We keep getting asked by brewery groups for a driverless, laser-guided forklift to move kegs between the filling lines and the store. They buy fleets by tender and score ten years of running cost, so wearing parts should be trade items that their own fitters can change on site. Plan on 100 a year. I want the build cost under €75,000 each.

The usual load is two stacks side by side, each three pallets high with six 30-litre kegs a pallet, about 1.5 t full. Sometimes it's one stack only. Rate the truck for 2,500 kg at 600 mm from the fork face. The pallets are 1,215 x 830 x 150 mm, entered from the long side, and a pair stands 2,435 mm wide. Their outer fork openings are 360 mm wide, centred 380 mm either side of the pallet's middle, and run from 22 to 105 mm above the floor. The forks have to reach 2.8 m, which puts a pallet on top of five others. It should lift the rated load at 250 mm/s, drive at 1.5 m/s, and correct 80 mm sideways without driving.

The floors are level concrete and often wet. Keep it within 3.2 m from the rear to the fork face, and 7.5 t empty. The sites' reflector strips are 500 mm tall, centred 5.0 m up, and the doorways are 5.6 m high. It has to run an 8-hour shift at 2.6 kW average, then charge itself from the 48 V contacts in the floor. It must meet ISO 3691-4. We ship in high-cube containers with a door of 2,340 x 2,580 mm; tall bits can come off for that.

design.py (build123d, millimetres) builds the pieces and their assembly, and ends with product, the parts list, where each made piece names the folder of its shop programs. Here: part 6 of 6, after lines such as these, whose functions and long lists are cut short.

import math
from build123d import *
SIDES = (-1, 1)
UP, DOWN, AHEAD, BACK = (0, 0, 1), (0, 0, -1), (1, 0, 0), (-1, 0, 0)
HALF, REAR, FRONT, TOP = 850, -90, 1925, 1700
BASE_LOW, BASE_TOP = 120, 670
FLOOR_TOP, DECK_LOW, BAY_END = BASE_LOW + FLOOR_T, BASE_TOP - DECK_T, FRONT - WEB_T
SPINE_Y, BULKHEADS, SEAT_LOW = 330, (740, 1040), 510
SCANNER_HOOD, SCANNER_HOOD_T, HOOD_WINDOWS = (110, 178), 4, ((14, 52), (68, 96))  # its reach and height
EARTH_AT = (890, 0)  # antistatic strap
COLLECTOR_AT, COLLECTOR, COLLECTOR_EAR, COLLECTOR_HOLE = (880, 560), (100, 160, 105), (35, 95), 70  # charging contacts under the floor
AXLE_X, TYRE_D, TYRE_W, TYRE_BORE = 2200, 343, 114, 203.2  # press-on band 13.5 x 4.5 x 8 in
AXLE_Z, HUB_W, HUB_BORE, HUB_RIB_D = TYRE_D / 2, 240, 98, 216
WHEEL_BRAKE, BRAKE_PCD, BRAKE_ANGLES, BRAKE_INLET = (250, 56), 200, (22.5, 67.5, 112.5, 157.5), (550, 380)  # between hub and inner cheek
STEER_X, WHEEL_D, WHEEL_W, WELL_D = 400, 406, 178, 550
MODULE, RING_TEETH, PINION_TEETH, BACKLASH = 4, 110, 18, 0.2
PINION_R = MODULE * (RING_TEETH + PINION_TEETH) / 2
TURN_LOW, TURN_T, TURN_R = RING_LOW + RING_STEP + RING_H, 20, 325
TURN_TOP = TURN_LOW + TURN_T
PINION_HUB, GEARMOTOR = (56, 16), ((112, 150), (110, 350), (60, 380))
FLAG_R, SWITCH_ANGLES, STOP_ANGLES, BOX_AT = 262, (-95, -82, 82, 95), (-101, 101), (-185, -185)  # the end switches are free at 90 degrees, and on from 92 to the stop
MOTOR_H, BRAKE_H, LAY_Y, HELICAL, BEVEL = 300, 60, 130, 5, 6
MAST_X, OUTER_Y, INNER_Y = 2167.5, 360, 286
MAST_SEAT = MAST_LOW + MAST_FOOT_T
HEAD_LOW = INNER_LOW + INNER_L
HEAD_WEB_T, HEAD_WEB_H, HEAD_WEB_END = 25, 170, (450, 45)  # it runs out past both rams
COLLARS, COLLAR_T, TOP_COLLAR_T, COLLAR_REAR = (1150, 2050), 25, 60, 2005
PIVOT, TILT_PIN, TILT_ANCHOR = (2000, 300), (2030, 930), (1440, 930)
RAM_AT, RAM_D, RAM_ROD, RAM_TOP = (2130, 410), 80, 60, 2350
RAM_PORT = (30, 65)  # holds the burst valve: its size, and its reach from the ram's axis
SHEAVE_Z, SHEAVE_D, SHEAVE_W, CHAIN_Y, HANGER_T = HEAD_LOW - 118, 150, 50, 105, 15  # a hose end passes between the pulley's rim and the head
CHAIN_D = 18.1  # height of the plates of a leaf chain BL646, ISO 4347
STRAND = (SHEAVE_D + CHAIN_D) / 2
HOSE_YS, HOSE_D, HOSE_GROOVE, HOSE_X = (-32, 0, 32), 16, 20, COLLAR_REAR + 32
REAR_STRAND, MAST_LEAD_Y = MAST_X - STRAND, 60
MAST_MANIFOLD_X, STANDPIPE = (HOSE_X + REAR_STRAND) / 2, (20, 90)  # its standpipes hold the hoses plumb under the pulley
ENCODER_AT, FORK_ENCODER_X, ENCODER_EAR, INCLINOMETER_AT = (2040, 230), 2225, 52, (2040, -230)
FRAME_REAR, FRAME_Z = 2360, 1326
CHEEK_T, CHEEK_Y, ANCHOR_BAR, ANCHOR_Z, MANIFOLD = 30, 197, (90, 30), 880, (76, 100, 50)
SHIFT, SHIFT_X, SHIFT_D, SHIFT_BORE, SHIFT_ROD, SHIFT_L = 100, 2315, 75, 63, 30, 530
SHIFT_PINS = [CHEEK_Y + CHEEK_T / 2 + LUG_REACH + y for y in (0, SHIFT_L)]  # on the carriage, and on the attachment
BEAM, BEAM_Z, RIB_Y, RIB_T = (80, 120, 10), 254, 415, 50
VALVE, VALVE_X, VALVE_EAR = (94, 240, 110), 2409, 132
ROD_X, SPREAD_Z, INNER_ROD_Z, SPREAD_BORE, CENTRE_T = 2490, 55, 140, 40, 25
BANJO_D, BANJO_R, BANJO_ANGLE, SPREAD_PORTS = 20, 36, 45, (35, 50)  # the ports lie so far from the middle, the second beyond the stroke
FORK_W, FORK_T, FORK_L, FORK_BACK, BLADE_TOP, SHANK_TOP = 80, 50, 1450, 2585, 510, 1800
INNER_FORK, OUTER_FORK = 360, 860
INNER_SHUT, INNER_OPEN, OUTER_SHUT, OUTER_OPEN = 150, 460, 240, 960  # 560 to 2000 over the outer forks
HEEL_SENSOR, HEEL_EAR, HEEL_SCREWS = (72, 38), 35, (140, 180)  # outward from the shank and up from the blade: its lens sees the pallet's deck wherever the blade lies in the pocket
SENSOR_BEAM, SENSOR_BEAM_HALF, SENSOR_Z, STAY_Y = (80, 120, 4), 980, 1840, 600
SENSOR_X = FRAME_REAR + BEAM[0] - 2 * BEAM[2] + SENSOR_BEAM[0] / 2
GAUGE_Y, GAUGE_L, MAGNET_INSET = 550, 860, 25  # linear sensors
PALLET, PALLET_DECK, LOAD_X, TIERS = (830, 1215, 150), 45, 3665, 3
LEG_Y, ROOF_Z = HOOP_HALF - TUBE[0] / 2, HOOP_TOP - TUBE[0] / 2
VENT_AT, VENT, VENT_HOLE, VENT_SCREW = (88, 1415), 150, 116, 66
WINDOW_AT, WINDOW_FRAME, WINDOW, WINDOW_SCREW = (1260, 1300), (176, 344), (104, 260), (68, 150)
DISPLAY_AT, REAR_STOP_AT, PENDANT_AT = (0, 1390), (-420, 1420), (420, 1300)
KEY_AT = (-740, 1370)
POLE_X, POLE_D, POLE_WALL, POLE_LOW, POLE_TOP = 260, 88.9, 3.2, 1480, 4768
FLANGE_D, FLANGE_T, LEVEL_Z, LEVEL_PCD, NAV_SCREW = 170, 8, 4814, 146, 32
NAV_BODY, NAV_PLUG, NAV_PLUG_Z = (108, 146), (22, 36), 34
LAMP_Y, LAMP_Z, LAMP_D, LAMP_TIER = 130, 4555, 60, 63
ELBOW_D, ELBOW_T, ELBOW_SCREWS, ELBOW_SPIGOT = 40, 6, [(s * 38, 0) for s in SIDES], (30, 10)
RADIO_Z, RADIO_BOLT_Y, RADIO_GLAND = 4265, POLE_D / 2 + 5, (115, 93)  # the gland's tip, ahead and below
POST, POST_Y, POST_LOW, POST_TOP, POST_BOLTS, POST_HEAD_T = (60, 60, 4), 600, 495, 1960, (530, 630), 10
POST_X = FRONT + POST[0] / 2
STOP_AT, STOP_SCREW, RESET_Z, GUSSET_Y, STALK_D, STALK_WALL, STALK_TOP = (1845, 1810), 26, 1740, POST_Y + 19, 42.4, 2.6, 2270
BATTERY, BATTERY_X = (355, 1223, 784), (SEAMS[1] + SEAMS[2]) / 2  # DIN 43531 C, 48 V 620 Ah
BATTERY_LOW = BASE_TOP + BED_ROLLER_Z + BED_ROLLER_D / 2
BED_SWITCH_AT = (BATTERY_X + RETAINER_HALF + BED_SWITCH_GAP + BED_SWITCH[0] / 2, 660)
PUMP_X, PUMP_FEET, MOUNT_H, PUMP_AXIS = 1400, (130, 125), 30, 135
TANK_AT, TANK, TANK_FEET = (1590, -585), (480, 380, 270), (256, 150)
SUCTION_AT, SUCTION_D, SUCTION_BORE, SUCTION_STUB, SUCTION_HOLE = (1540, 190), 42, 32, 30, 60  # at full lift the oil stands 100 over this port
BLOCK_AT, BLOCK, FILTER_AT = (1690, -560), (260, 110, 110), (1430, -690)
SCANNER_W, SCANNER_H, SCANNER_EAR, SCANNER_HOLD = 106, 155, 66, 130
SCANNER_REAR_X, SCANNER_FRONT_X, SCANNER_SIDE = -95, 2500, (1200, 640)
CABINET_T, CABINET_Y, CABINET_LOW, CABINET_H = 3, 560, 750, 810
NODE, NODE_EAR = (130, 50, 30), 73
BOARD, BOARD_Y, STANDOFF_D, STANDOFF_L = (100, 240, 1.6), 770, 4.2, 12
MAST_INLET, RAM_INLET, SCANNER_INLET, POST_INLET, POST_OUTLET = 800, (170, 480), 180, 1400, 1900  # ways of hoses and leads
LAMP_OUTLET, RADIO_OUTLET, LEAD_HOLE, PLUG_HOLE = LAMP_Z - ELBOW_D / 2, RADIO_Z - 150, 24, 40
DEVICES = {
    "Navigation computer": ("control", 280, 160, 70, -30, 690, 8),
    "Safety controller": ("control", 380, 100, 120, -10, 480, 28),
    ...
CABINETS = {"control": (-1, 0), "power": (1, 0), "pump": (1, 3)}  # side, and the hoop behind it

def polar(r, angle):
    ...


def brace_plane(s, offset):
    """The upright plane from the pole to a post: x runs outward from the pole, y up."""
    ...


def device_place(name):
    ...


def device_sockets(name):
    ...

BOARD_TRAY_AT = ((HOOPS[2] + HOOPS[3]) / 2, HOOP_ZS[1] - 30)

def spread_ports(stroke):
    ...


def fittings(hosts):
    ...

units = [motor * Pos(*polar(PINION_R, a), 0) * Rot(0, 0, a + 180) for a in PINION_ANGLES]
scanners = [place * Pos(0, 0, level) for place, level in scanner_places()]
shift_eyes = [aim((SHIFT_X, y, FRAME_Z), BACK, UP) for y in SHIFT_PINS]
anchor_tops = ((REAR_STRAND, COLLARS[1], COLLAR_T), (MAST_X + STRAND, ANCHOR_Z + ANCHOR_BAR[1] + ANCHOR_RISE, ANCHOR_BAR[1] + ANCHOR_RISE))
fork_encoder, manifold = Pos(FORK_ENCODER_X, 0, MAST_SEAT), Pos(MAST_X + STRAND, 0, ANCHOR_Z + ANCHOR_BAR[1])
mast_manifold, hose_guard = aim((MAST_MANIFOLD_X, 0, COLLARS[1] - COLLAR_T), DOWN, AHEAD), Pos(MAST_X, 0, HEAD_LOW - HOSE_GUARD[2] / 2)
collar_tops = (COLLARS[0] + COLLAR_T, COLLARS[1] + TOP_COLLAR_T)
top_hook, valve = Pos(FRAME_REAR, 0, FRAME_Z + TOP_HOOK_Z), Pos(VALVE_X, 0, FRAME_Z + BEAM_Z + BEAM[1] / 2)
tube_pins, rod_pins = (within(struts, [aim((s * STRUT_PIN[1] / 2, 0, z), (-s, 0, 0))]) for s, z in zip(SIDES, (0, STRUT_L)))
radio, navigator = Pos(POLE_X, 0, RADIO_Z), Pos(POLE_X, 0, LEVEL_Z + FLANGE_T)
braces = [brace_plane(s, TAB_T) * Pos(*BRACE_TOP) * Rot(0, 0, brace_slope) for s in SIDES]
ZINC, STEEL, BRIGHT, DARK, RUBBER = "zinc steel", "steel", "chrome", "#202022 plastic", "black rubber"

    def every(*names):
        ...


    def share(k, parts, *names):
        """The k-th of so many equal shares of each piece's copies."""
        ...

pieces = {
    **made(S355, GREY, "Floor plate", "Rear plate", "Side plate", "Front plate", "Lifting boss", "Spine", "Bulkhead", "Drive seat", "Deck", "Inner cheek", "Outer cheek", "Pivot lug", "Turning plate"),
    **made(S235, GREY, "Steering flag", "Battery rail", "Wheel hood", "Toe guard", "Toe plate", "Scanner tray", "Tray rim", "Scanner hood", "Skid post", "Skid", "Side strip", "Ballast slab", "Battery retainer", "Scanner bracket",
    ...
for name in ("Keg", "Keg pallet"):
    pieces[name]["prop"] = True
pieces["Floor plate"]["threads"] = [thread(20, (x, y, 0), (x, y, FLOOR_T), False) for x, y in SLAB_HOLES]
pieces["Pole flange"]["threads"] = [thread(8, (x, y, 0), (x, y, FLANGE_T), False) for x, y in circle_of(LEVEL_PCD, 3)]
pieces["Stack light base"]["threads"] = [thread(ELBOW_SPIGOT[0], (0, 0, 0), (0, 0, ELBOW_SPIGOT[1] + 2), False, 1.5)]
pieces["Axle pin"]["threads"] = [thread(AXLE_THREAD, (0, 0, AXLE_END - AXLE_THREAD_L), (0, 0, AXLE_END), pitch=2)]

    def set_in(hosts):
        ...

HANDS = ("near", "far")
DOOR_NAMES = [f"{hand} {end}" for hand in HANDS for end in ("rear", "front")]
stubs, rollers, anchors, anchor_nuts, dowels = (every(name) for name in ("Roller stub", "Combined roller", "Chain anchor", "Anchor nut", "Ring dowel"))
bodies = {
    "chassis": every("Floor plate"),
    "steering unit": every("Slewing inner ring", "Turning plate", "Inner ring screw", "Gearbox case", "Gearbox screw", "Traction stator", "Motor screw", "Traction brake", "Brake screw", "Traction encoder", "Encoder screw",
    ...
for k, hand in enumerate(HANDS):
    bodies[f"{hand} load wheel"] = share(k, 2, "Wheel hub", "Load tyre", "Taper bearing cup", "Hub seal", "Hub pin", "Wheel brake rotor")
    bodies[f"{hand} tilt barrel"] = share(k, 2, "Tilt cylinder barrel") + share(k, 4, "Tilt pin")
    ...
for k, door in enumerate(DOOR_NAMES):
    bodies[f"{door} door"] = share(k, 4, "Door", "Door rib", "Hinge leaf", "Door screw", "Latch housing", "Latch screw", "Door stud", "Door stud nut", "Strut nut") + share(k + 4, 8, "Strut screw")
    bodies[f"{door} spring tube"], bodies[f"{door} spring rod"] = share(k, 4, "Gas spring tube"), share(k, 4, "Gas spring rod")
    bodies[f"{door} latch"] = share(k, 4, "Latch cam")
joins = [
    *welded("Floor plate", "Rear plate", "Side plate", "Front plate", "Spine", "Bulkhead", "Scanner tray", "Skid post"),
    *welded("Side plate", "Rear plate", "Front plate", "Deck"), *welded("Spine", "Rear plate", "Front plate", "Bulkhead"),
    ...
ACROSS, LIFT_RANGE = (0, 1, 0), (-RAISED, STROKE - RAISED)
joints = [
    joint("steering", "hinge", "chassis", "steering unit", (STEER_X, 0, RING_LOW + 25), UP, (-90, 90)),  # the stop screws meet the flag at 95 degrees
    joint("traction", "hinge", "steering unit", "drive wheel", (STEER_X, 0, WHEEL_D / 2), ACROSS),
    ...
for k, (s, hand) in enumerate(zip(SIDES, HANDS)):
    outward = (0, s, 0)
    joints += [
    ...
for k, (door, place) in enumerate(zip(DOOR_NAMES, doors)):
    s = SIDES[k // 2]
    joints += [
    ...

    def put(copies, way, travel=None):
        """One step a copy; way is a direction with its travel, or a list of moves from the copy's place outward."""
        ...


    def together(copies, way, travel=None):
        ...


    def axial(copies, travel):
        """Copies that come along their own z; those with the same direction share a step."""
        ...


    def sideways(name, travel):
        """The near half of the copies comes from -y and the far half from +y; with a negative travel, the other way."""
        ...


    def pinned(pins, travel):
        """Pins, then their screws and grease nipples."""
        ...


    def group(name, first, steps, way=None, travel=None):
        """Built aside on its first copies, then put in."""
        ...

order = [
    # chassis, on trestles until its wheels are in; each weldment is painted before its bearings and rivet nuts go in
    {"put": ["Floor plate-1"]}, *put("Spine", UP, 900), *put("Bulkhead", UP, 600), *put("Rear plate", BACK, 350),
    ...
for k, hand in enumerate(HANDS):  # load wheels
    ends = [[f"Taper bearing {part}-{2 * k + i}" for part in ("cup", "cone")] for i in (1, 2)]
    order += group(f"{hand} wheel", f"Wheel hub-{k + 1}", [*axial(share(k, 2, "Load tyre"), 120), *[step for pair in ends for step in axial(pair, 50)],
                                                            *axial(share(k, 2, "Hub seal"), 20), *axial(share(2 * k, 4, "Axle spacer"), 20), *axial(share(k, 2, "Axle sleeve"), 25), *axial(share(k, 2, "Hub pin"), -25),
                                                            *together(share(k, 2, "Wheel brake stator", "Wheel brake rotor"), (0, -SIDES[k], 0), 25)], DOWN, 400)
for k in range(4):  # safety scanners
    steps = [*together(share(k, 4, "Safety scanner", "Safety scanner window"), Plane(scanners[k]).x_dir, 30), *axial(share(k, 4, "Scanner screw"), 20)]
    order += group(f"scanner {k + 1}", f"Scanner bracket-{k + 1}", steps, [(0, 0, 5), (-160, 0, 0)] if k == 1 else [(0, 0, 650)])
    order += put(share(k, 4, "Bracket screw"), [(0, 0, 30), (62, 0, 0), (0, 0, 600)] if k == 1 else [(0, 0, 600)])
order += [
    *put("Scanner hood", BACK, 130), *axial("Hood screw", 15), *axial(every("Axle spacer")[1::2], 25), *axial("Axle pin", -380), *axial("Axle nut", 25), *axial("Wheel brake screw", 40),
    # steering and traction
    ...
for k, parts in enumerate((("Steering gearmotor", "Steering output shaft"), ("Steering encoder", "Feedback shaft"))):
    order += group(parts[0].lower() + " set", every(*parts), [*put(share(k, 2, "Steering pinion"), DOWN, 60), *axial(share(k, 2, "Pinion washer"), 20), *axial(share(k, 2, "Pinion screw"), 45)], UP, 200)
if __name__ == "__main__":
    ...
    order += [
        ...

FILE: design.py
        # upper frame
        *group("upper frame", "Hoop-1", [*put("Sill", DOWN, 30), *put(every("Hoop")[1:], UP, 60), *put("Hinge rail", DOWN, 40), *put("Rear bow", BACK, 40), *put("Pole seat", DOWN, 40), *put("Pole socket", UP, 200),
                                         *put("Battery guide", AHEAD, 60), *put("Latch keeper", UP, 30), *put("Strut lug", DOWN, 30), *axial(set_in(every("Hoop", "Hinge rail", "Rear bow")), 18)], UP, 1100),
        *axial("Sill screw", 25), *axial("Plumb nut", 15), *axial("Plumb screw", 25),  # these are drawn up and locked once the pole stands
        *[step for which, (s, _) in CABINETS.items() for step in group(f"{which} cabinet", f"{which.title()} cabinet-1", axial(set_in(every(f"{which.title()} cabinet")), 18), (0, s, 0), 320)],
        *group("board", "Board tray-1", [*axial("Board standoff", -15), *axial("Valve driver board", 80), *axial("Board screw", 10)], (0, -1, 0), 120),
        *axial("Cabinet screw", 20), *[step for name in DEVICES for step in axial(name, 320)], *axial("Device screw", 20),
        *group("front", "Front panel-1", [*put("Front rib", AHEAD, 20), *axial("Slot edging", 10)], AHEAD, 180), *axial("Front screw", 20),
        # mast; with the inner mast chained up and its two clamps off, a ram lifts over the wheel housing and comes out sideways
        *group("carriage", "Carriage cheek-1", [*put("Anchor bar", ACROSS, 30), *put(["Carriage cheek-2"], ACROSS, 30), *put("Carriage bar", AHEAD, 70), *axial(stubs[4:], 30), *axial(rollers[4:], 35),
                                                *put(["Shift lug-1"], ACROSS, 30), *axial(["Shift bearing-1"], -25),
                                                *put("Hose manifold", AHEAD, 110), *axial("Manifold screw", 35), *axial(anchor_nuts[6:], 25), *axial(anchors[2:], 100), *axial(anchor_nuts[2:4], 35)]),
        *group("head", "Mast head-1", [*put("Head web", BACK, 30), *put("Sheave hanger", AHEAD, 220)]),  # its hangers are reamed in line before it goes on the channels
        *group("inner mast", "Inner channel-1", [*put("Inner tie", ACROSS, 30), *put(["Inner channel-2"], ACROSS, 30), *put("Head packer", BACK, 30), *put(["@head"], UP, 190),
                                                 *axial(stubs[:4], 30), *axial(rollers[:4], 35), *[step for k in range(2) for step in together(share(k, 2, "Sheave inner ring", "Chain sheave"), AHEAD, 220)],
                                                 *put("Hose pulley", AHEAD, 220), *pinned(every("Sheave pin"), 104), *put("Hose guard", AHEAD, 130), *axial("Hose guard screw", 50), *put(["@carriage"], DOWN, 1250)]),
        *group("chain anchors", "Anchor plate-1", [*axial(anchors[:2], 100), *axial(anchor_nuts[:2], 70), *axial(anchor_nuts[4:6], 55), *axial("Mast manifold", 100), *axial("Mast manifold screw", 35)]),
        *group("mast", "Mast foot-1", [*put("Outer channel", UP, 30), *put("Middle collar", BACK, 260), *put("Top collar", BACK, 260), *put("Mast lug", BACK, 30), *put("Tilt lug", BACK, 30), *axial("Pivot bearing", -30), *axial(every("Tilt bearing")[2:], -25),
                                       *[step for k, s in enumerate(SIDES) for step in together(share(k, 2, "Ram barrel", "Ram rod", "Ram ball cup"), (0, s, 0), 120)], *axial("Ram foot screw", 45),
                                       *sideways("Ram clamp", 110), *axial("Ram clamp screw", 35),
                                       *put("Height encoder", BACK, 80), *put("Fork height encoder", AHEAD, 80), *put("Tilt inclinometer", BACK, 80), *axial("Mast sensor screw", 25),
                                       *put(["@inner mast"], UP, 2300), *axial("Ram head screw", 55), *put(["@chain anchors"], [(0, 0, -75), (-200, 0, 0)]), *axial("Anchor bolt", 85)], [(130, 0, 0), (0, 0, 300), (500, 0, 0)]),
        *pinned(every("Pivot pin"), 75), *pinned(every("Tilt pin")[2:], 70),
    ]
    for k in range(4):  # attachment
        carrier = f"{('Outer', 'Inner')[k % 2]} carrier-{k // 2 + 1}"
        order += group(f"carrier {k + 1}", carrier, [*axial(share(k, 4, "Carrier bush"), -35), *axial(fittings([carrier]), 10)])
        order += group(f"backrest {k + 1}", f"Backrest bar-{k + 1}", [*put(share(k, 4, "Backrest strap"), BACK, 20), *axial(share(k, 4, "Backrest cap"), 20)])
        sensors = (("Sensor bracket screw", 20), ("Pallet sensor", 30), ("Pallet sensor screw", 20), ("Position magnet", 30), ("Magnet screw", 15))
        extras = [*put(share(k // 2, 2, "Sensor bracket"), BACK, 20), *[step for name, travel in sensors for step in axial(share(k // 2, 2, name), travel)]]
        order += group(f"fork {k + 1}", share(k, 4, "Fork", "Tip sensor"), [*put([f"@backrest {k + 1}"], BACK, 70), *axial(share(k, 4, "Strap screw"), 45), *(extras if k % 2 == 0 else [])])
    order += [
        # the frame is hung on 90 off the middle, and slid across until the sideshift's clevis is on its lug
        *group("attachment", "Frame beam-1", [
            *put("Centre plate", AHEAD, 220), *put("Frame rib", UP, 30), *put("Shift rib", UP, 30), *put("Upper beam", UP, 130), *sideways("End plate", 30), *axial("Guide sleeve", 100), *put("Beam stay", UP, 30),
            *put("Top hook", BACK, 30), *put(["Shift lug-2"], (0, -1, 0), 30), *axial("Beam sleeve", -85), *axial(["Shift bearing-2"], -25),
            *put("Hook gib", DOWN, 35), *axial("Gib screw", 55), *axial(fittings(every("Top hook")), 10), *axial("Wear plate", 20), *axial("Wear plate screw", 20),
            *together(every("Shift cylinder barrel", "Shift cylinder rod"), (0, -1, 0), 100), *pinned(["Shift pin-2"], 70), *axial("Attachment valve", 30), *axial("Attachment valve screw", 25)],
            [(0, 90, 0), (0, 0, 16), (300, 0, 0)]),
        *pinned(["Shift pin-1"], 70), *put("Carriage hook", DOWN, 60), *axial("Hook bolt", 125),
        *[step for i, which in enumerate(("Spread", "Inner")) for k, s in enumerate(SIDES)
          for step in (*together(share(k, 2, f"{which} cylinder barrel", f"{which} cylinder rod"), AHEAD, 300), *put(share(2 * i + k, 4, "Cylinder screw"), [(0, 42 * s, 0), (300, 0, 0)]))],
        *put([f"@carrier {k + 1}" for k in range(4)], AHEAD, 150), *sideways("Guide bar", 2150), *axial("Guide cap", 20), *axial("Guide screw", 35), *axial("Spread rod screw", 105), *axial("Inner rod screw", 105),
        *group("sensor beam", "Sensor beam-1", [*axial(set_in(every("Sensor beam")), 20), *axial("Beam cap", 20), *put("Linear sensor", AHEAD, 30), *axial("Linear sensor screw", 20), *axial("Sensor node", 20), *axial("Node screw", 25)], UP, 150), *axial("Beam screw", 40),
        *put([f"@fork {k + 1}" for k in range(4)], AHEAD, 100), *axial("Fork screw", 75),
    ]
    for k, door in enumerate(DOOR_NAMES):  # a gas spring is pinned to the frame with its door open, before or after the roof goes on
        s = SIDES[k // 2]
        door_set = [*put(share(k, 4, "Door rib"), [(0, -40 * s, -40)]), *together(share(k, 4, "Latch housing", "Latch cam"), [(0, 0, 55), (0, 30 * s, 0)]), *axial(share(k, 4, "Latch screw"), 10),
                    *together(share(k, 4, "Gas spring tube", "Gas spring rod"), BACK, 50), *axial(share(k + 4, 8, "Strut screw"), 35), *axial(share(k, 4, "Strut nut"), 10),
                    *axial(share(k, 4, "Door stud"), 15), *axial(share(k, 4, "Door stud nut"), 12)]
        order += [*together(share(k, 4, "Hinge base", "Hinge leaf"), (0, s, 0), 140), *axial(share(k, 4, "Hinge screw"), 20),
                  *group(f"{door} door", f"Door-{k + 1}", door_set, [(0, 0, 35), (0, 160 * s, 0)]), *axial(share(k, 4, "Door screw"), 10),
                  *put(share(k, 8, "Strut screw"), [(35, 0, 0), (0, -375 * s, 0), (0, 0, 200)])]
    order += [
        # battery, covers and pole
        *put("Battery", (0, -1, 0), 1500), *[step for k, s in enumerate(SIDES) for step in put(share(k, 2, "Battery retainer"), [(0, 0, 50), (0, 300 * s, 0)])],
        *[step for k, s in enumerate(SIDES) for step in put(share(k, 2, "Retainer screw"), [(0, 0, 65), (0, 300 * s, 0)])],
        *group("rear roof", "Rear roof-1", [*axial(set_in(every("Rear roof")), 20), *put("Roof handle", UP, 20), *axial("Handle screw", 15)], UP, 80), *put("Middle roof", UP, 30), *put("Front roof", UP, 30), *axial("Roof screw", 20),
        *put("Pole dome", UP, 80), *axial(every("Cover washer")[8:14], 10), *axial("Dome screw", 20),
        *group("pole", "Pole-1", [*put("Brace collar", UP, 800), *[step for k in range(2) for step in put(share(k, 2, "Pole lug"), Plane(brace_plane(SIDES[k], 0)).x_dir, 30)], *put("Pole flange", UP, 20),
                                  *axial(every("Cable bush")[4:], 10), *axial("Blank gland", 10), *axial(set_in(every("Pole")), 18), *axial("Lamp elbow", 20), *axial("Lamp screw", 25),
                                  *[step for k in range(2) for step in together(share(k, 2, "Stack light base", "Amber lamp", "Stack light cap") + every(("Blue lamp", "Red lamp")[k]), UP, 240)],
                                  *together(every("Radio", "Radio aerial", "Radio foot"), AHEAD, 40), *put("Radio saddle", BACK, 40), *axial("Radio bolt", 160), *axial("Radio nut", 35)], UP, 320),
        *put(["Pole sleeve-1", "Pole washer-1", "Pole bolt-1"], [(-135, 0, 0), (0, 0, -100), (-300, 0, 0)]), *put(["Pole washer-2", "Pole nut-1"], [(25, 0, 0), (0, 0, -100), (-550, 0, 0)]),
        *axial("Levelling stud", 20), *axial(every("Levelling nut")[:3], 70), *axial(every("Levelling nut")[3:6], 35),
        *group("navigator", "Levelling plate-1", [*together(every("Navigation scanner", "Navigation scanner window", "Navigation scanner plug"), UP, 20), *axial("Navigation screw", 20)], UP, 40), *axial(every("Levelling nut")[6:], 20),
    ]
    for k, (s, hand) in enumerate(zip(SIDES, HANDS)):
        outward, mine = (0, s, 0), lambda *names: share(k, 2, *names)
        stop = share(k, 3, "Stop button box", "Emergency stop button")
        order += [
            *group(f"{hand} post", f"Front post-{k + 1}", [
                *put(mine("Post head"), UP, 20), *put(mine("Post gusset"), BACK, 30), *put(mine("Post lug"), UP, 20), *put(mine("Sensor stalk"), UP, 20), *put(mine("Stalk plate"), UP, 20),
                *axial(every("Cable bush")[2 * k:2 * k + 2], 10), *axial(mine("Stalk gland"), 10), *put(mine("Curtain sensor"), UP, 20), *axial(mine("Curtain screw"), 15), *together(stop, outward, 30),
                *axial(share(k + 7, 10, "Cover washer"), 10), *axial(share(k, 3, "Stop box screw"), 25), *axial(mine("Reset button"), 50), *axial(share(k, 4, "Button nut"), 45),
                *axial(set_in(mine("Front post")), 20), *put(mine("Safety edge"), AHEAD, 40), *axial(mine("Edge screw"), 40)], [(25, 0, 0), (0, 0, 10), (0, 400 * s, 0)]),
            *axial(mine("Post bolt"), 85), *axial(mine("Post screw"), 80),
            *group(f"{hand} brace", f"Brace-{k + 1}", [*put([f"Brace tab-{2 * k + 1}"], -Plane(braces[k]).x_dir, 45), *put([f"Brace tab-{2 * k + 2}"], Plane(braces[k]).x_dir, 45)], Plane(braces[k]).z_dir * -s, 60),
            *axial(mine("Brace bolt"), 35), *axial(mine("Brace nut"), 16),
            *group(f"{hand} rear panel", f"{hand.title()} rear panel-1", [*axial(mine("Filter fan"), 60), *axial(mine("Fan screw"), 15)], outward, 140),
            *put(mine("Battery panel"), outward, 140),
        ]
    order += [
        *group("window panel", "Near front panel-1", [*axial("Window gasket", 10), *axial("Window pane", 10), *axial("Window frame", 10), *axial("Window screw", 15)], (0, -1, 0), 140),
        *put("Far front panel", ACROSS, 140), *axial("Side screw", 20), *axial("Keeper screw", 20), *axial("Battery panel screw", 20),
        *group("rear cover", "Rear cover-1", [*axial("Display", 20), *axial(every("Cover washer")[4:8], 10), *axial("Display screw", 20), *together(share(2, 3, "Stop button box", "Emergency stop button"), BACK, 20),
                                              *axial(every("Cover washer")[18:], 10), *axial(share(2, 3, "Stop box screw"), 25), *axial(every("Pendant socket", "Key switch"), 50), *axial(every("Button nut")[2:], 45)], BACK, 120),
        *axial(every("Cover washer")[:4], 10), *axial("Cover screw", 20),
    ]
    for k, hand in enumerate(HANDS):  # the load
        tiers = [step for t in range(k * TIERS, (k + 1) * TIERS) for step in (*put([f"Keg pallet-{t + 1}"], UP, 50), *together(share(t, 2 * TIERS, "Keg"), UP, 50))]
        order += group(f"{hand} stack", f"Keg pallet-{k * TIERS + 1}", tiers[1:], AHEAD, 900)

    def cable(d, finish, *route, body="chassis"):
        """Straights through the points of the route, with bends of four diameters; a name in the route changes the body."""
        stops = []
        for item in route:
            if isinstance(item, str):
                body = item
            else:
                stops.append((body, Vector(item)))
        legs = [b - a for (_, a), (_, b) in zip(stops, stops[1:])]
        ways = [leg.normalized() for leg in legs]
        room = [leg.length * (0.95 if k in (0, len(legs) - 1) else 0.48) for k, leg in enumerate(legs)]
        through = [(*stops[0], ways[0])]
        for k, (body, corner) in enumerate(stops[1:-1]):
            back = min(4 * d * math.tan(math.radians(ways[k].get_angle(ways[k + 1]) / 2)), *room[k:k + 2])
            through += [(body, corner - ways[k] * back, ways[k]), (body, corner + ways[k + 1] * back, ways[k + 1])] if back > 1 else [(body, corner, ways[k])]
        return {"d": d, "finish": finish, "through": [[body, [round(v, 1) for v in at], [round(v, 3) + 0.0 for v in way]] for body, at, way in [*through, (*stops[-1], ways[-1])]]}

    def looped(d, first, second):
        """Two routes on bodies that slide past each other, and the free bight between their ends."""
        line = cable(d, RUBBER, *first)
        line["through"] += cable(d, RUBBER, *second)["through"]
        return line

    # Leads leave a device toward its door, and then run along the roof or under the deck
    ROOF_RUN, DECK_RUN, LEAD, POWER = 1600, 610, 6, 14
    BATTERY_RUN = CABINET_LOW + CABINET_H + 60  # the battery's leads lie ahead of the main fuse, and stay clear of the cabinet's cut edge
    RED, ORANGE, GREY_LEAD = "#b02a20 plastic", "#e07a1c plastic", "#6f7276 plastic"

    def lead(name, k, z=None, lane=765):
        """From the k-th socket of a device out to a lane behind the door, and along it to the height z."""
        tip = (device_place(name) * Pos(*device_sockets(name)[k], DEVICES[name][3] + 14)).position
        return [tuple(tip), *[(tip.X, math.copysign(lane, tip.Y), level) for level in ([tip.Z, z] if z else [tip.Z])]]

    def then(route, *moves):
        """The route, carried on along one axis at a time: each move is an axis and where it ends."""
        route = list(route)
        for axis, to in zip(moves[::2], moves[1::2]):
            last = next(p for p in reversed(route) if not isinstance(p, str))
            route.append(tuple(to if axis == "xyz"[i] else v for i, v in enumerate(last)))
        return route

    def patch(d, finish, a, b, lane=765):
        """Between two sockets in one cabinet."""
        return cable(d, finish, *lead(*a, lane=lane), *lead(*b, lane=lane)[::-1])

    def across(d, finish, a, b, z, x, lane=765):
        """From the near cabinet to the far one, along the roof and past the pole."""
        start, end = lead(*a, z, lane), lead(*b, z, lane)
        return cable(d, finish, *then(start, "y", -400), (x, -100, z), (x, 100, z), *then(end, "y", 400)[::-1])

    def steered(start, dx, dy, *moves):
        """Along the roof, and down beside the steering axis, where half a metre of it is free to twist."""
        x, y = STEER_X + dx, dy
        return then([*then(start, "y", math.copysign(200, start[-1][1])), (x, y, start[-1][2]), (x, y, start[-1][2] - 120), "steering unit", (x, y, 1100)], *moves)

    def up_pole(start, dx, dy, *moves):
        return then(start, "y", -180, "z", POLE_LOW - 70) + then([(POLE_X + dx, dy, POLE_LOW - 70)], *moves)

    def to_post(start, s, k, *moves):
        """Along the roof and into a post, k leads off its middle."""
        return then(start, "y", s * (POST_Y - 90) + 8 * k, "x", FRONT - 30, "y", s * POST_Y + 6.5 * k, "z", POST_INLET, *moves)

    def into_mast(start, y, z):
        """From behind the front panel through its slot, and up behind the mast."""
        return then([*then(start, "x", FRONT - 20), "outer mast", (HOSE_X, y, MAST_INLET)], "z", z)

    def over_sheave(y):
        """Over the top of the mast, from the rear strand to the front one."""
        return [["inner mast", [round(MAST_X - polar(STRAND, a)[0], 1), y, round(SHEAVE_Z + polar(STRAND, a)[1], 1)], [round(polar(1, a)[1], 3), 0, round(polar(1, a)[0], 3)]] for a in range(0, 181, 45)]

    def reeved(d, start, y):
        """Two lengths: up the mast into its manifold, and from the standpipe over the hose pulley down to the manifold on the carriage."""
        seat = mast_manifold.position.Z
        return [cable(d, RUBBER, *into_mast(start, y, seat - MANIFOLD[2])),
                {"d": d, "finish": RUBBER, "through": [["outer mast", [REAR_STRAND, y, seat + STANDPIPE[1]], list(UP)], *over_sheave(y), ["carriage", [MAST_X + STRAND, y, MANIFOLD_TOP], list(DOWN)]]}]

    def from_valve(d, y, z, *moves):
        """From under the attachment's valve, down in front of the upper beam."""
        return d, RUBBER, "attachment", *then([(HOSE_LANE, y, valve.position.Z)], "z", z, *moves)

    def to_spreader(s, level, y, port):
        """Into the side of a banjo on the barrel that lies on the side s, through the notches of the carriers."""
        back, inward = polar(BANJO_R, BANJO_ANGLE)
        z = FRAME_Z - s * (level - inward)
        return cable(*from_valve(8, s * y, z), (ROD_X - back, s * (port + math.copysign(BANJO_D / 2, y - port)), z))

    def to_fork(s, k, fork, hung, y, *end):
        """From the sensor node down to the lower beam, and in a hanging loop 800 long to the back of a fork."""
        down = then([(NODE_FACE + 15, s * (12 + 14 * k), SENSOR_Z - NODE[1] / 2)], "z", SENSOR_Z - 75, "y", s * hung, "x", HOSE_LANE, "z", LOOP_TOP, "x", HOSE_LANE + 47, "z", LOOP_TOP - 180)
        return looped(5, ["attachment", *down], [fork, *then([(FORK_BACK - 57, s * y, LOOP_TOP - 180)], "z", LOOP_TOP, *end)])

    SAFETY, NAVIGATION, IO, CONVERTER, CONTACTOR = "Safety controller", "Navigation computer", "IO module", "DC converter", "Main contactor"
    BRANCH, MINUS, CHARGER, FUSES, BRAKES, PRECHARGE = "Branch fuses", "Minus bar", "Charge contactor", "Control fuses", "Brake relay", "Precharge relay"
    MANIFOLD_TOP, RISER_X, HOSE_LANE = manifold.position.Z + MANIFOLD[2], MAST_X + STRAND + 20, FRAME_REAR + BEAM[0] + 8
    VALVE_TOP, ARCH_Z, LOOP_TOP, BLIND_END = valve.position.Z + VALVE[2], SENSOR_Z + 10, FRAME_Z - 345, 80 + INNER_OPEN - INNER_SHUT - CENTRE_T / 2
    BLOCK_FACE, BLOCK_TOP, PUMP_Z = BLOCK_AT[1] + BLOCK[1] / 2, FLOOR_TOP + TANK[2] + BLOCK[2], FLOOR_TOP + MOUNT_H + PUMP_AXIS
    BOARD_FACE, NODE_FACE = -BOARD_Y - STANDOFF_L - 5, SENSOR_X - SENSOR_BEAM[0] / 2 - NODE[2]
    scanner_tops = [tuple((place * Pos(x, 0, SCANNER_H - SCANNER_HOLD)).position) for place, x in zip(scanners, (sum(HOOD_WINDOWS[0]) / 2, 16, 16, 16))]

    # Rails
    #   48 V, 620 Ah battery: plug 640 A, main fuse 500 A and main contactor 800 A on 150 mm2, back through the minus bar. Each branch has a fuse for its cable:
    #     pump inverter 355 A on 95 mm2 (345 A for the 10 s of a rated lift), traction inverter 250 A on 70 mm2 (150 A rated, 340 A for seconds), steering inverter 80 A on 16 mm2.
    #     The inverters share a battery current limit of 600 A over the bus.
    #   Precharge, round the main contactor: a relay and 10 ohm on 2.5 mm2, with 10 A at each bus bar. It brings the inverters' 45 mF to 95% in 1.4 s, at 5 A at most.
    #     The safety controller closes the contactor once the inverters report that voltage, gives up after 3 s, and opens both at a stop.
    #   48 V from ahead of the contactor: 30 A to the DC converter, and 200 A on 70 mm2 through the charge contactor to the collector, which is dead off its pads.
    #   24 V, 33 A from the DC converter, which the key switch turns on; 25 A are drawn at most. The control fuses, and what each carries: navigation computer 7.5 A (3.7),
    #     safety controller 10 A (3.2), brake relay 15 A (7.7), IO module 10 A (4.8), and 7.5 A (5.3) through the safety controller's 8 A relay to the valve driver board,
    #     whose own fuse is 6.3 A. Both rails float; the strap under the floor leads static away.
    # Motors, brakes and valves
    #   traction motor: traction inverter, three phases down the steering axis; its brake, 2 A, and the two load wheel brakes, 3 A each: an output of the brake relay each, on 1.5 mm2
    #   steering motor and its encoder: steering inverter, one hybrid cable down the steering axis
    #   pump motor and its encoder: pump inverter, under the deck
    #   eight solenoids of the valve block (lift, lowering seat valve, tilt, the attachment's supply): valve driver board, switched by the IO module, one loom
    #   proportional lowering valve, in series with the seat valve: its own driver, on 24 V and CAN from the IO module
    #   attachment valve (sideshift and four forks): its own driver, on the lead (24 V and CAN) over the hose pulley, which goes on to the sensor node
    # Encoders and sensors
    #   traction encoder, steering encoder, four steering switches (junction box), four safety scanners, two safety edges, two curtain sensors, fork height encoder,
    #     two battery retainer switches: safety controller, a lead each; the traction encoder's second output: traction inverter
    #   height encoder, inclinometer, pressure sensor: IO module. Forks that aren't twice as high as the inner mast mean a slack or stretched chain, and stop the lift.
    #   linear encoders of the outer forks, pallet sensors, tip sensors: sensor node; encoders of the sideshift and the inner forks: attachment valve
    #   navigation scanner, radio, display, pendant socket: navigation computer
    # Stops and signals
    #   three stop buttons, two reset buttons: safety controller, which drops the contactor, the precharge, the valves' supply, the brake relay and the inverters' safe torque off
    #   two fans, which also run while charging, charge contactor, horn, two stack lights: IO module
    # A lead of several cores is one cable here, and the ties and clips that hold leads and hoses every 300 aren't drawn
    cables = [
        # the wires of the height encoders, and the lift chains: leaf chain BL646, drawn as round cables
        *[{"d": CHAIN_D, "finish": "blackened steel", "through": [["outer mast", [REAR_STRAND, s * CHAIN_Y, anchor_tops[0][1] + 50], list(UP)], *over_sheave(s * CHAIN_Y),
                                                                  ["carriage", [MAST_X + STRAND, s * CHAIN_Y, anchor_tops[1][1] + 50], list(DOWN)]]} for s in SIDES],
        cable(1, STEEL, (*ENCODER_AT, collar_tops[1] + 110), "inner mast", (*ENCODER_AT, HEAD_LOW - HEAD_WEB_H), body="outer mast"),
        cable(1, STEEL, (FORK_ENCODER_X, 0, MAST_SEAT + 110), "carriage", (FORK_ENCODER_X, 0, ANCHOR_Z), body="outer mast"),
        # antistatic strap
        cable(8, RUBBER, *then([(*EARTH_AT, BASE_LOW - 8)], "z", 4, "x", EARTH_AT[0] - 120)),
        # 48 V
        *[cable(22, finish, *then(lead("Battery socket", k, BATTERY_RUN, 715 + 25 * k), "x", BATTERY_X + s * 85, "y", 554, "z", BATTERY_LOW + BATTERY[2] - 10)) for k, (s, finish) in enumerate(zip(SIDES, (RED, RUBBER)))],
        patch(22, RED, ("Battery socket", 2), ("Main fuse", 0), 715), patch(22, RED, ("Main fuse", 1), (CONTACTOR, 0), 760), patch(22, RED, (CONTACTOR, 1), (BRANCH, 0), 785),
        patch(22, RUBBER, ("Battery socket", 3), (MINUS, 0), 740), patch(16, RED, ("Main fuse", 2), (BRANCH, 5), 700), patch(16, RED, (BRANCH, 4), (CHARGER, 2), 715),
        *[patch(LEAD, RED, (BRANCH, 7 + k), (PRECHARGE, k), 725 + 10 * k) for k in range(2)],
        *[line for k, (bar, finish) in enumerate(((BRANCH, RED), (MINUS, RUBBER))) for line in (
            patch(16, finish, (bar, 1), ("Traction inverter", k), 750 + 20 * k), patch(12, finish, (bar, 3), ("Steering inverter", 4 * k), 700 + 12 * k),
            cable(18, finish, *lead(bar, 2, DECK_RUN - 22 * k, 740), *lead("Pump inverter", k, DECK_RUN - 22 * k, 760)[::-1]),
            across(8, finish, (CONVERTER, 2 + k), (bar, 6 - 2 * k), ROOF_RUN + 25, 560 + 12 * k, 745))],
        *[cable(16, finish, *then(lead(*socket, 550 - 20 * k, 715), "x", COLLECTOR_AT[0] + 24 * k - 12, "y", COLLECTOR_AT[1], "z", BASE_LOW))
          for k, (socket, finish) in enumerate((((CHARGER, 1), RED), ((MINUS, 5), RUBBER)))],
        # motors
        *[cable(POWER, ORANGE, *steered(lead("Traction inverter", 2 + k, ROOF_RUN), 25 * (k - 1), 15, "y", 125, "z", TURN_TOP + 270)) for k in range(3)],
        cable(12, ORANGE, *steered(lead("Steering inverter", 1, ROOF_RUN, 785), -45, 0, "x", STEER_X - PINION_R, "z", TURN_TOP + GEARMOTOR[-1][1])),
        *[cable(d, finish, *then(lead("Pump inverter", 2 + k, 550 - 16 * k, 765), "x", 1240 - 20 * k, "y", 30 - 20 * k, "x", 1345 - 8 * k, "z", PUMP_Z + 150))
          for k, (d, finish) in enumerate([(POWER, ORANGE)] * 3 + [(LEAD, GREY_LEAD)])],
        # 24 V and the bus
        patch(10, RUBBER, (CONVERTER, 0), (FUSES, 0), 700), *[patch(8, RUBBER, (FUSES, 1 + k), socket, 725 + 10 * k) for k, socket in enumerate(((IO, 0), (SAFETY, 0), (NAVIGATION, 0), (SAFETY, 27), (BRAKES, 4)))],
        patch(LEAD, GREY_LEAD, (SAFETY, 3), (BRAKES, 0), 745), across(LEAD, GREY_LEAD, (SAFETY, 5), (PRECHARGE, 2), ROOF_RUN + 15, 460),
        patch(LEAD, GREY_LEAD, (NAVIGATION, 1), (SAFETY, 1), 725), patch(LEAD, GREY_LEAD, (NAVIGATION, 2), (IO, 1), 735), patch(LEAD, GREY_LEAD, (IO, 10), ("Horn", 0), 725),
        across(8, GREY_LEAD, (SAFETY, 24), ("Traction inverter", 5), ROOF_RUN + 15, 345), patch(8, GREY_LEAD, ("Traction inverter", 7), ("Steering inverter", 2), 725),
        cable(8, GREY_LEAD, *lead("Steering inverter", 3, DECK_RUN + 20), *lead("Pump inverter", 6, DECK_RUN + 20)[::-1]), across(LEAD, GREY_LEAD, (SAFETY, 25), (CONTACTOR, 2), ROOF_RUN + 15, 480),
        across(LEAD, GREY_LEAD, (IO, 12), (CHARGER, 0), ROOF_RUN + 15, 500, 750),
        *[cable(8, finish, *then(lead(*socket, ROOF_RUN - 10, 735), "x", WINDOW_AT[0] + dx, "y", BOARD_FACE - 25), (WINDOW_AT[0] + dx, BOARD_FACE - 25, WINDOW_AT[1] + 145), (WINDOW_AT[0] + dx, BOARD_FACE, WINDOW_AT[1] + 112))
          for socket, dx, finish in (((SAFETY, 22), 25, RUBBER), ((IO, 9), -15, GREY_LEAD))],
        cable(12, GREY_LEAD, *then([(WINDOW_AT[0], BOARD_FACE, WINDOW_AT[1] - 112), (WINDOW_AT[0], BOARD_FACE, BOARD_TRAY_AT[1] - 60), (WINDOW_AT[0], BLOCK_AT[1], BASE_TOP + 30)], "x", BLOCK_AT[0], "z", BLOCK_TOP)),
        *[cable(LEAD, GREY_LEAD, *then(lead(IO, socket, DECK_RUN), "x", BLOCK_AT[0] + dx, "y", BLOCK_AT[1] - dy, "z", BLOCK_TOP - BLOCK[2] / 2 + r))
          for socket, dx, dy, r in ((11, 60, 120, 22.5), (13, -60, 90, 11))],
        # load wheel brakes
        *[cable(LEAD, GREY_LEAD, *then(lead(BRAKES, 2 + k, 510), "x", 940, "y", s * BRAKE_INLET[0], "z", DECK_RUN + 10, "x", BAY_END - 35, "z", BRAKE_INLET[1], "x", AXLE_X, "z", AXLE_Z + WHEEL_BRAKE[0] / 2))
          for k, s in enumerate(SIDES)],
        # steering unit
        cable(LEAD, GREY_LEAD, *steered(lead("Traction inverter", 6, ROOF_RUN), 18, -8, "z", TURN_TOP + MOTOR_H + BRAKE_H + 48)),
        cable(LEAD, GREY_LEAD, *steered(lead(SAFETY, 4, ROOF_RUN), -10, -15, "z", TURN_TOP + MOTOR_H + BRAKE_H + 48)),
        cable(LEAD, GREY_LEAD, *steered(lead(BRAKES, 1, ROOF_RUN), 5, -15, "y", -70, "z", TURN_TOP + MOTOR_H + BRAKE_H)),
        *[cable(LEAD, GREY_LEAD, *steered(lead(SAFETY, 6 + k, ROOF_RUN), -25 - 10 * k, -15), (x, y, 1040), (x, y, z))
          for k, (x, y, z) in enumerate(((*tuple(units[1].position)[:2], TURN_TOP + 125), (STEER_X + BOX_AT[0], BOX_AT[1], TURN_TOP + 28)))],
        *[cable(4, GREY_LEAD, (x, y, TURN_LOW + 53.5), (x, y, z), *[(STEER_X + dx, math.copysign(175, y), z) for dx in (-40, -140)], *[(STEER_X - 140, BOX_AT[1] + 10, z)] * (y > 0),
                (STEER_X + BOX_AT[0] + 8 * k - 12, BOX_AT[1] + 10, z), (STEER_X + BOX_AT[0] + 8 * k - 12, BOX_AT[1] + 10, TURN_TOP + 28), body="steering unit")
          for k, (x, y, z) in enumerate((STEER_X + polar(FLAG_R, a)[0], polar(FLAG_R, a)[1], TURN_TOP + 75 + a / 20) for a in SWITCH_ANGLES)],
        # safety scanners and the battery retainers
        cable(LEAD, GREY_LEAD, *then(lead(SAFETY, 18, 500), "x", 900, "y", -180, "z", 300, "x", 1820), (1860, 0, SCANNER_INLET),
              *then([(1980, 0, SCANNER_INLET)], "z", BASE_LOW + 6, "x", 2330, "z", 330, "x", scanner_tops[0][0]), scanner_tops[0]),
        cable(LEAD, GREY_LEAD, *then(lead(SAFETY, 8, DECK_RUN), "x", scanner_tops[1][0], "y", 0), scanner_tops[1]),
        cable(LEAD, GREY_LEAD, *then(lead(SAFETY, 20, 480), "x", SCANNER_SIDE[0], "y", scanner_tops[2][1]), scanner_tops[2]),
        cable(LEAD, GREY_LEAD, *then(lead(SAFETY, 19, 490), "x", 920, "y", scanner_tops[3][1], "x", SCANNER_SIDE[0]), scanner_tops[3]),
        *[cable(4, GREY_LEAD, *then(lead(SAFETY, 21 + 2 * k, 470), "x", 960, "y", s * BED_SWITCH_AT[1], "x", 1110, "z", BASE_TOP + 12, "x", BED_SWITCH_AT[0] + 15)) for k, s in enumerate(SIDES)],
        # rear cover and fans
        *[cable(LEAD, GREY_LEAD, *then(lead(*socket, ROOF_RUN + 20), "y", -620, "x", 40 + 10 * k, "y", y, "z", z, "x", x))
          for k, (socket, (y, z), x) in enumerate((((NAVIGATION, 3), DISPLAY_AT, REAR), ((NAVIGATION, 4), PENDANT_AT, REAR + 45), ((SAFETY, 9), REAR_STOP_AT, REAR), ((CONVERTER, 1), KEY_AT, REAR + 45)))],

        *[cable(4, GREY_LEAD, *then(lead(IO, 2 + k, ROOF_RUN + 28, 750), "x", VENT_AT[0] + 10 * k, "y", s * 700, "z", VENT_AT[1], "y", s * (HALF - 55))) for k, s in enumerate(SIDES)],
        # pole
        cable(8, GREY_LEAD, *up_pole(lead(NAVIGATION, 5, ROOF_RUN - 20, 780), -10, -18, "z", POLE_TOP - 200),
              *then([(POLE_X, 0, POLE_TOP - 100)], "z", LEVEL_Z - 20, "x", POLE_X - 135, "z", navigator.position.Z + NAV_PLUG_Z, "x", POLE_X - NAV_BODY[0] / 2 - NAV_PLUG[1])),
        cable(LEAD, "#d9d9d2 plastic", *up_pole(lead(NAVIGATION, 6, ROOF_RUN - 20, 780), 10, 18, "z", RADIO_OUTLET - 200),
              *then([(POLE_X + x, 0, RADIO_OUTLET + z) for x, z in ((0, -100), (0, 0), (65, 0), (110, -45), (150, -5), (RADIO_GLAND[0], 30))], "z", RADIO_Z - RADIO_GLAND[1])),
        *[cable(LEAD, RUBBER, *up_pole(lead(IO, 4 + k, ROOF_RUN - 20, 750), 0, s * 16, "z", LAMP_OUTLET, "y", s * LAMP_Y, "z", LAMP_Z + ELBOW_SPIGOT[1] + 2)) for k, s in enumerate(SIDES)],
        # mast
        cable(LEAD, RUBBER, *then(into_mast(then(lead(IO, 6, ROOF_RUN + 28, 750), "y", -MAST_LEAD_Y, "x", 1850, "z", MAST_INLET), -MAST_LEAD_Y, COLLARS[0] + 110), "y", INCLINOMETER_AT[1], "z", COLLARS[0] + COLLAR_T + 30)),
        cable(LEAD, RUBBER, *into_mast(then(lead(IO, 7, ROOF_RUN + 28, 750), "y", MAST_LEAD_Y, "x", 1850, "z", MAST_INLET), MAST_LEAD_Y, COLLARS[1] - 200),
              *then([(COLLAR_REAR - 6, MAST_LEAD_Y, COLLARS[1] - 120)], "z", collar_tops[1] + 75, "y", ENCODER_AT[1] - 130), *[(ENCODER_AT[0], ENCODER_AT[1] - y, collar_tops[1] + 75) for y in (80, 40)]),
        cable(LEAD, RUBBER, *then(into_mast(then(lead(SAFETY, 26, ROOF_RUN + 28, 750), "y", -48, "x", 1840, "z", MAST_INLET), -48, MAST_SEAT + 4), "x", 2150, "z", MAST_SEAT + 70, "y", 0, "x", FORK_ENCODER_X - 28)),
        *reeved(12, then(lead(IO, 8, ROOF_RUN + 20, 750), "y", 0, "x", 1830, "z", MAST_INLET), 0),
        # attachment
        # two hoses and the lead rise behind the carriage bars, and arch over to the valve; 700 of each is free, for a gap of 400 at most
        *[looped(d, ["carriage", *then([(RISER_X, 14 * k - 40, MANIFOLD_TOP)], "z", MANIFOLD_TOP + 60 + 14 * k, "y", 14 * k - 160, "z", ARCH_Z)],
                 ["attachment", *[(VALVE_X - 31, 112 - 14 * k, z) for z in (ARCH_Z, VALVE_TOP)]]) for k, d in enumerate((12, 12, 8))],
        cable(8, RUBBER, *then([(NODE_FACE + 15, 0, VALVE_TOP)], "z", SENSOR_Z - NODE[1] / 2), body="attachment"),
        *[cable(5, RUBBER, *then([(NODE_FACE + 15, s * 30, SENSOR_Z + NODE[1] / 2)], "z", SENSOR_Z + 75, "x", SENSOR_X + 52, "y", s * 70, "z", SENSOR_Z, "y", s * (GAUGE_Y - GAUGE_L / 2)), body="attachment") for s in SIDES],
        *[to_fork(s, k, f"{hand} {which} fork", hung, y - 28, "x", FORK_BACK - 18, "z", BLADE_TOP + 50, "x", FORK_BACK)
          for s, hand in zip(SIDES, HANDS) for k, (which, hung, y) in enumerate((("inner", 300, INNER_FORK), ("outer", 520, OUTER_FORK)))],
        *[to_fork(s, 2, f"{hand} outer fork", 535, OUTER_FORK + HEEL_SENSOR[0], "x", FORK_BACK + 27, "z", BLADE_TOP + HEEL_SENSOR[1] + 26) for s, hand in zip(SIDES, HANDS)],
        # hydraulic hoses: suction, pressure, return, rams, tilt cylinders, attachment
        cable(SUCTION_D, RUBBER, *[(SUCTION_AT[0], y, SUCTION_AT[1]) for y in (TANK_AT[1] + TANK[1] / 2 + SUCTION_STUB, -255)], *[(PUMP_X + 270, y, PUMP_Z) for y in (-120, -48)]),
        cable(20, RUBBER, *then([(PUMP_X + 270, 0, PUMP_Z + 50)], "z", RAM_INLET[1], "y", BLOCK_FACE)),
        cable(20, RUBBER, *then([(BLOCK_AT[0] - BLOCK[0] / 2, BLOCK_AT[1], RAM_INLET[1])], "x", FILTER_AT[0], "y", FILTER_AT[1] + 44)),
        *[cable(16, RUBBER, *then([*then([(1785 - 15 * s, BLOCK_FACE, RAM_INLET[1])], "y", s * RAM_INLET[0], "x", FRONT + 70), "outer mast"], "y", s * RAM_AT[1], "x", RAM_AT[0] - RAM_PORT[1])) for s in SIDES],
        *[cable(12, RUBBER, *then([*then([(x + 10 * s, BLOCK_FACE, RAM_INLET[1])], "y", s * 200, "z", 700), f"{hand} tilt barrel"], "z", TILT_ANCHOR[1], "y", s * (SPINE_Y - 42.5)))
          for s, hand in zip(SIDES, HANDS) for x in (TILT_ANCHOR[0] + 195, TILT_ANCHOR[0] + 280)],
        *[hose for y in HOSE_YS[::2] for hose in reeved(HOSE_D, then([(1770 + y, BLOCK_FACE, RAM_INLET[1] - 40)], "y", y, "z", MAST_INLET), y)],
        # from the attachment's valve to its cylinders: two hoses each, and the leads of three encoders
        *[cable(*from_valve(d, y, FRAME_Z + 70 + 12 * k, "x", FRAME_REAR + 6, "y", SHIFT_PINS[1] - port), "shift barrel", (SHIFT_X + 0.3 * SHIFT_D, SHIFT_PINS[1] - port, FRAME_Z + 0.4 * SHIFT_D))
          for k, (d, y, port) in enumerate(((8, 48, 320), (5, 56, 130), (8, 64, 85)))],
        *[to_spreader(s, level, 92 + side * (12 - 6 * s * k), port) for s in SIDES for k, level, stroke in ((-1, SPREAD_Z, OUTER_OPEN - OUTER_SHUT), (1, INNER_ROD_Z, INNER_OPEN - INNER_SHUT))
          for side, port in zip(SIDES, spread_ports(stroke))],
        *[cable(*from_valve(5, s * 118, FRAME_Z - s * INNER_ROD_Z, "y", s * (BLIND_END + 30), "x", ROD_X, "y", s * BLIND_END)) for s in SIDES],
    ]
    for k, s in enumerate(SIDES):  # posts: stop button, reset button, curtain sensor and safety edge
        starts = [lead(SAFETY, 10 + 4 * k + i, ROOF_RUN + 10) for i in range(4)]
        up_post = [to_post(start, s, side, "x", POST_X + dx, "z", POST_INLET + 100) for start, side, dx in zip(starts, (-1, 1, 1), (0, 0, 10))]
        up_post = [[*route, (route[-1][0], s * POST_Y + 12 * side, ROOF_Z), (route[-1][0], route[-1][1], POST_OUTLET - 80)] for route, side in zip(up_post, (-1, 1, 1))]
        cables += [
            cable(5, GREY_LEAD, *then(up_post[0], "z", POST_OUTLET, "x", STOP_AT[0], "y", s * (POST_Y - 40), "z", STOP_AT[1], "y", s * (GUSSET_Y + 3))),
            cable(5, GREY_LEAD, *then(up_post[1], "z", POST_OUTLET, "x", FRONT - 35, "y", s * (POST_Y - 60), "z", RESET_Z, "x", STOP_AT[0], "y", s * (GUSSET_Y - 42))),
            cable(LEAD, GREY_LEAD, *up_post[2], *then([(POST_X, s * POST_Y, POST_TOP - 20)], "z", STALK_TOP + 55, "x", POST_X - 40)),
            cable(5, GREY_LEAD, *to_post(starts[3], s, 0, "x", FRONT + POST[0])),
        ]

    SPREADS = [f"{hand} {axis}" for hand in HANDS for axis in ("spread", "inner spread")]
    product = {
        "name": "Laser guided counterbalanced forklift (AGV) for keg pallets",
        "yearly": 100,
        "pieces": pieces, "bodies": bodies, "joins": joins, "joints": joints,
        "stops": [*[{"joint": f"{door} door", "at": 90, "between": [f"Hinge leaf-{k + 1}", f"{('Rear', 'Front')[k % 2]} roof-1"]} for k, door in enumerate(DOOR_NAMES)]],
        "loops": [*[{"between": [f"{hand} tilt rod", "outer mast"], "at": [TILT_PIN[0], s * SPINE_Y, TILT_PIN[1]], "axis": list(ACROSS)} for s, hand in zip(SIDES, HANDS)],
                  {"between": ["shift rod", "carriage"], "at": list(shift_eyes[0].position), "axis": list(AHEAD)},
                  *[{"between": [f"{door} spring rod", f"{door} door"], "at": list(pin.position), "axis": list(AHEAD)} for door, pin in zip(DOOR_NAMES, rod_pins)]],
        "couples": [
            {"follows": "layshaft", "drive": "traction", "ratio": BEVEL, "between": ["Gearbox layshaft-1", "Gearbox output-1"], "unit": True},
            {"follows": "traction rotor", "drive": "layshaft", "ratio": -HELICAL, "between": ["Gearbox input-1", "Gearbox layshaft-1"], "unit": True},
            *[{"follows": name, "drive": "steering", "ratio": RING_TEETH / PINION_TEETH, "between": [f"Steering pinion-{k + 1}", "Slewing outer ring-1"]} for k, name in enumerate(("steering pinion", "feedback pinion"))],
            {"follows": "carriage", "drive": "lift", "ratio": 1, "cable": True},
        ],
        "rolls": {"along": list(AHEAD), "driven_by": "traction",
                  "wheels": [["traction", "Drive wheel-1"], *[[f"{hand} load wheel", *share(k, 2, "Load tyre")] for k, hand in enumerate(HANDS)]]},
        "drives": [
            {"joint": "traction", "by": ["Traction stator-1", "Traction rotor-1"], "rated": 660, "peak": 1500, "speed": 480, "brake": True},  # 1.7 m/s
            {"joint": "steering", "by": ["Steering gearmotor-1", "Steering output shaft-1"], "rated": 1160, "peak": 1850, "speed": 58},
            {"joint": "tilt", "by": ["Tilt cylinder barrel-1", "Tilt cylinder rod-1"], "rated": 57000, "peak": 71000, "speed": 1.5, "brake": True},  # both cylinders together, held by their valves
            {"joint": "lift", "by": ["Ram barrel-1", "Ram rod-1"], "rated": 90000, "peak": 113000, "speed": 150, "brake": True},  # both rams together, 300 mm/s at the forks
            {"joint": "sideshift", "by": ["Shift cylinder barrel-1", "Shift cylinder rod-1"], "rated": 38500, "peak": 48000, "speed": 80, "brake": True},  # on the rod's side
            *[{"joint": f"{hand} {axis}", "by": share(k, 2, f"{which} cylinder barrel", f"{which} cylinder rod"), "rated": 12000, "peak": 15000, "speed": 120, "brake": True}
              for k, hand in enumerate(HANDS) for axis, which in (("spread", "Spread"), ("inner spread", "Inner"))],
        ],
        "tools": [{"on": "Fork-2", "at": [FORK_BACK + FORK_T + 600, 0, BLADE_TOP], "payload_kg": 2500}],  # the four forks share it
        "cables": cables, "order": order,
        "show": [
            {"move": {"traction": 200}, "seconds": 1.2},
            {"move": {"lift": 900, "tilt": -2}, "seconds": 1.8},
            {"move": {"sideshift": 90, **dict.fromkeys(SPREADS, 90)}, "seconds": 1.2},
            {"move": {"lift": 0, "tilt": 0, "sideshift": 0, **dict.fromkeys(SPREADS, 0)}, "seconds": 1.4},
            {"move": {"traction": 0, "steering": 45}, "seconds": 1.2},
        ],
        "spec": {"grams": 6100000, "volts": 48, "watts": 2600, "run_hours": 8},
    }
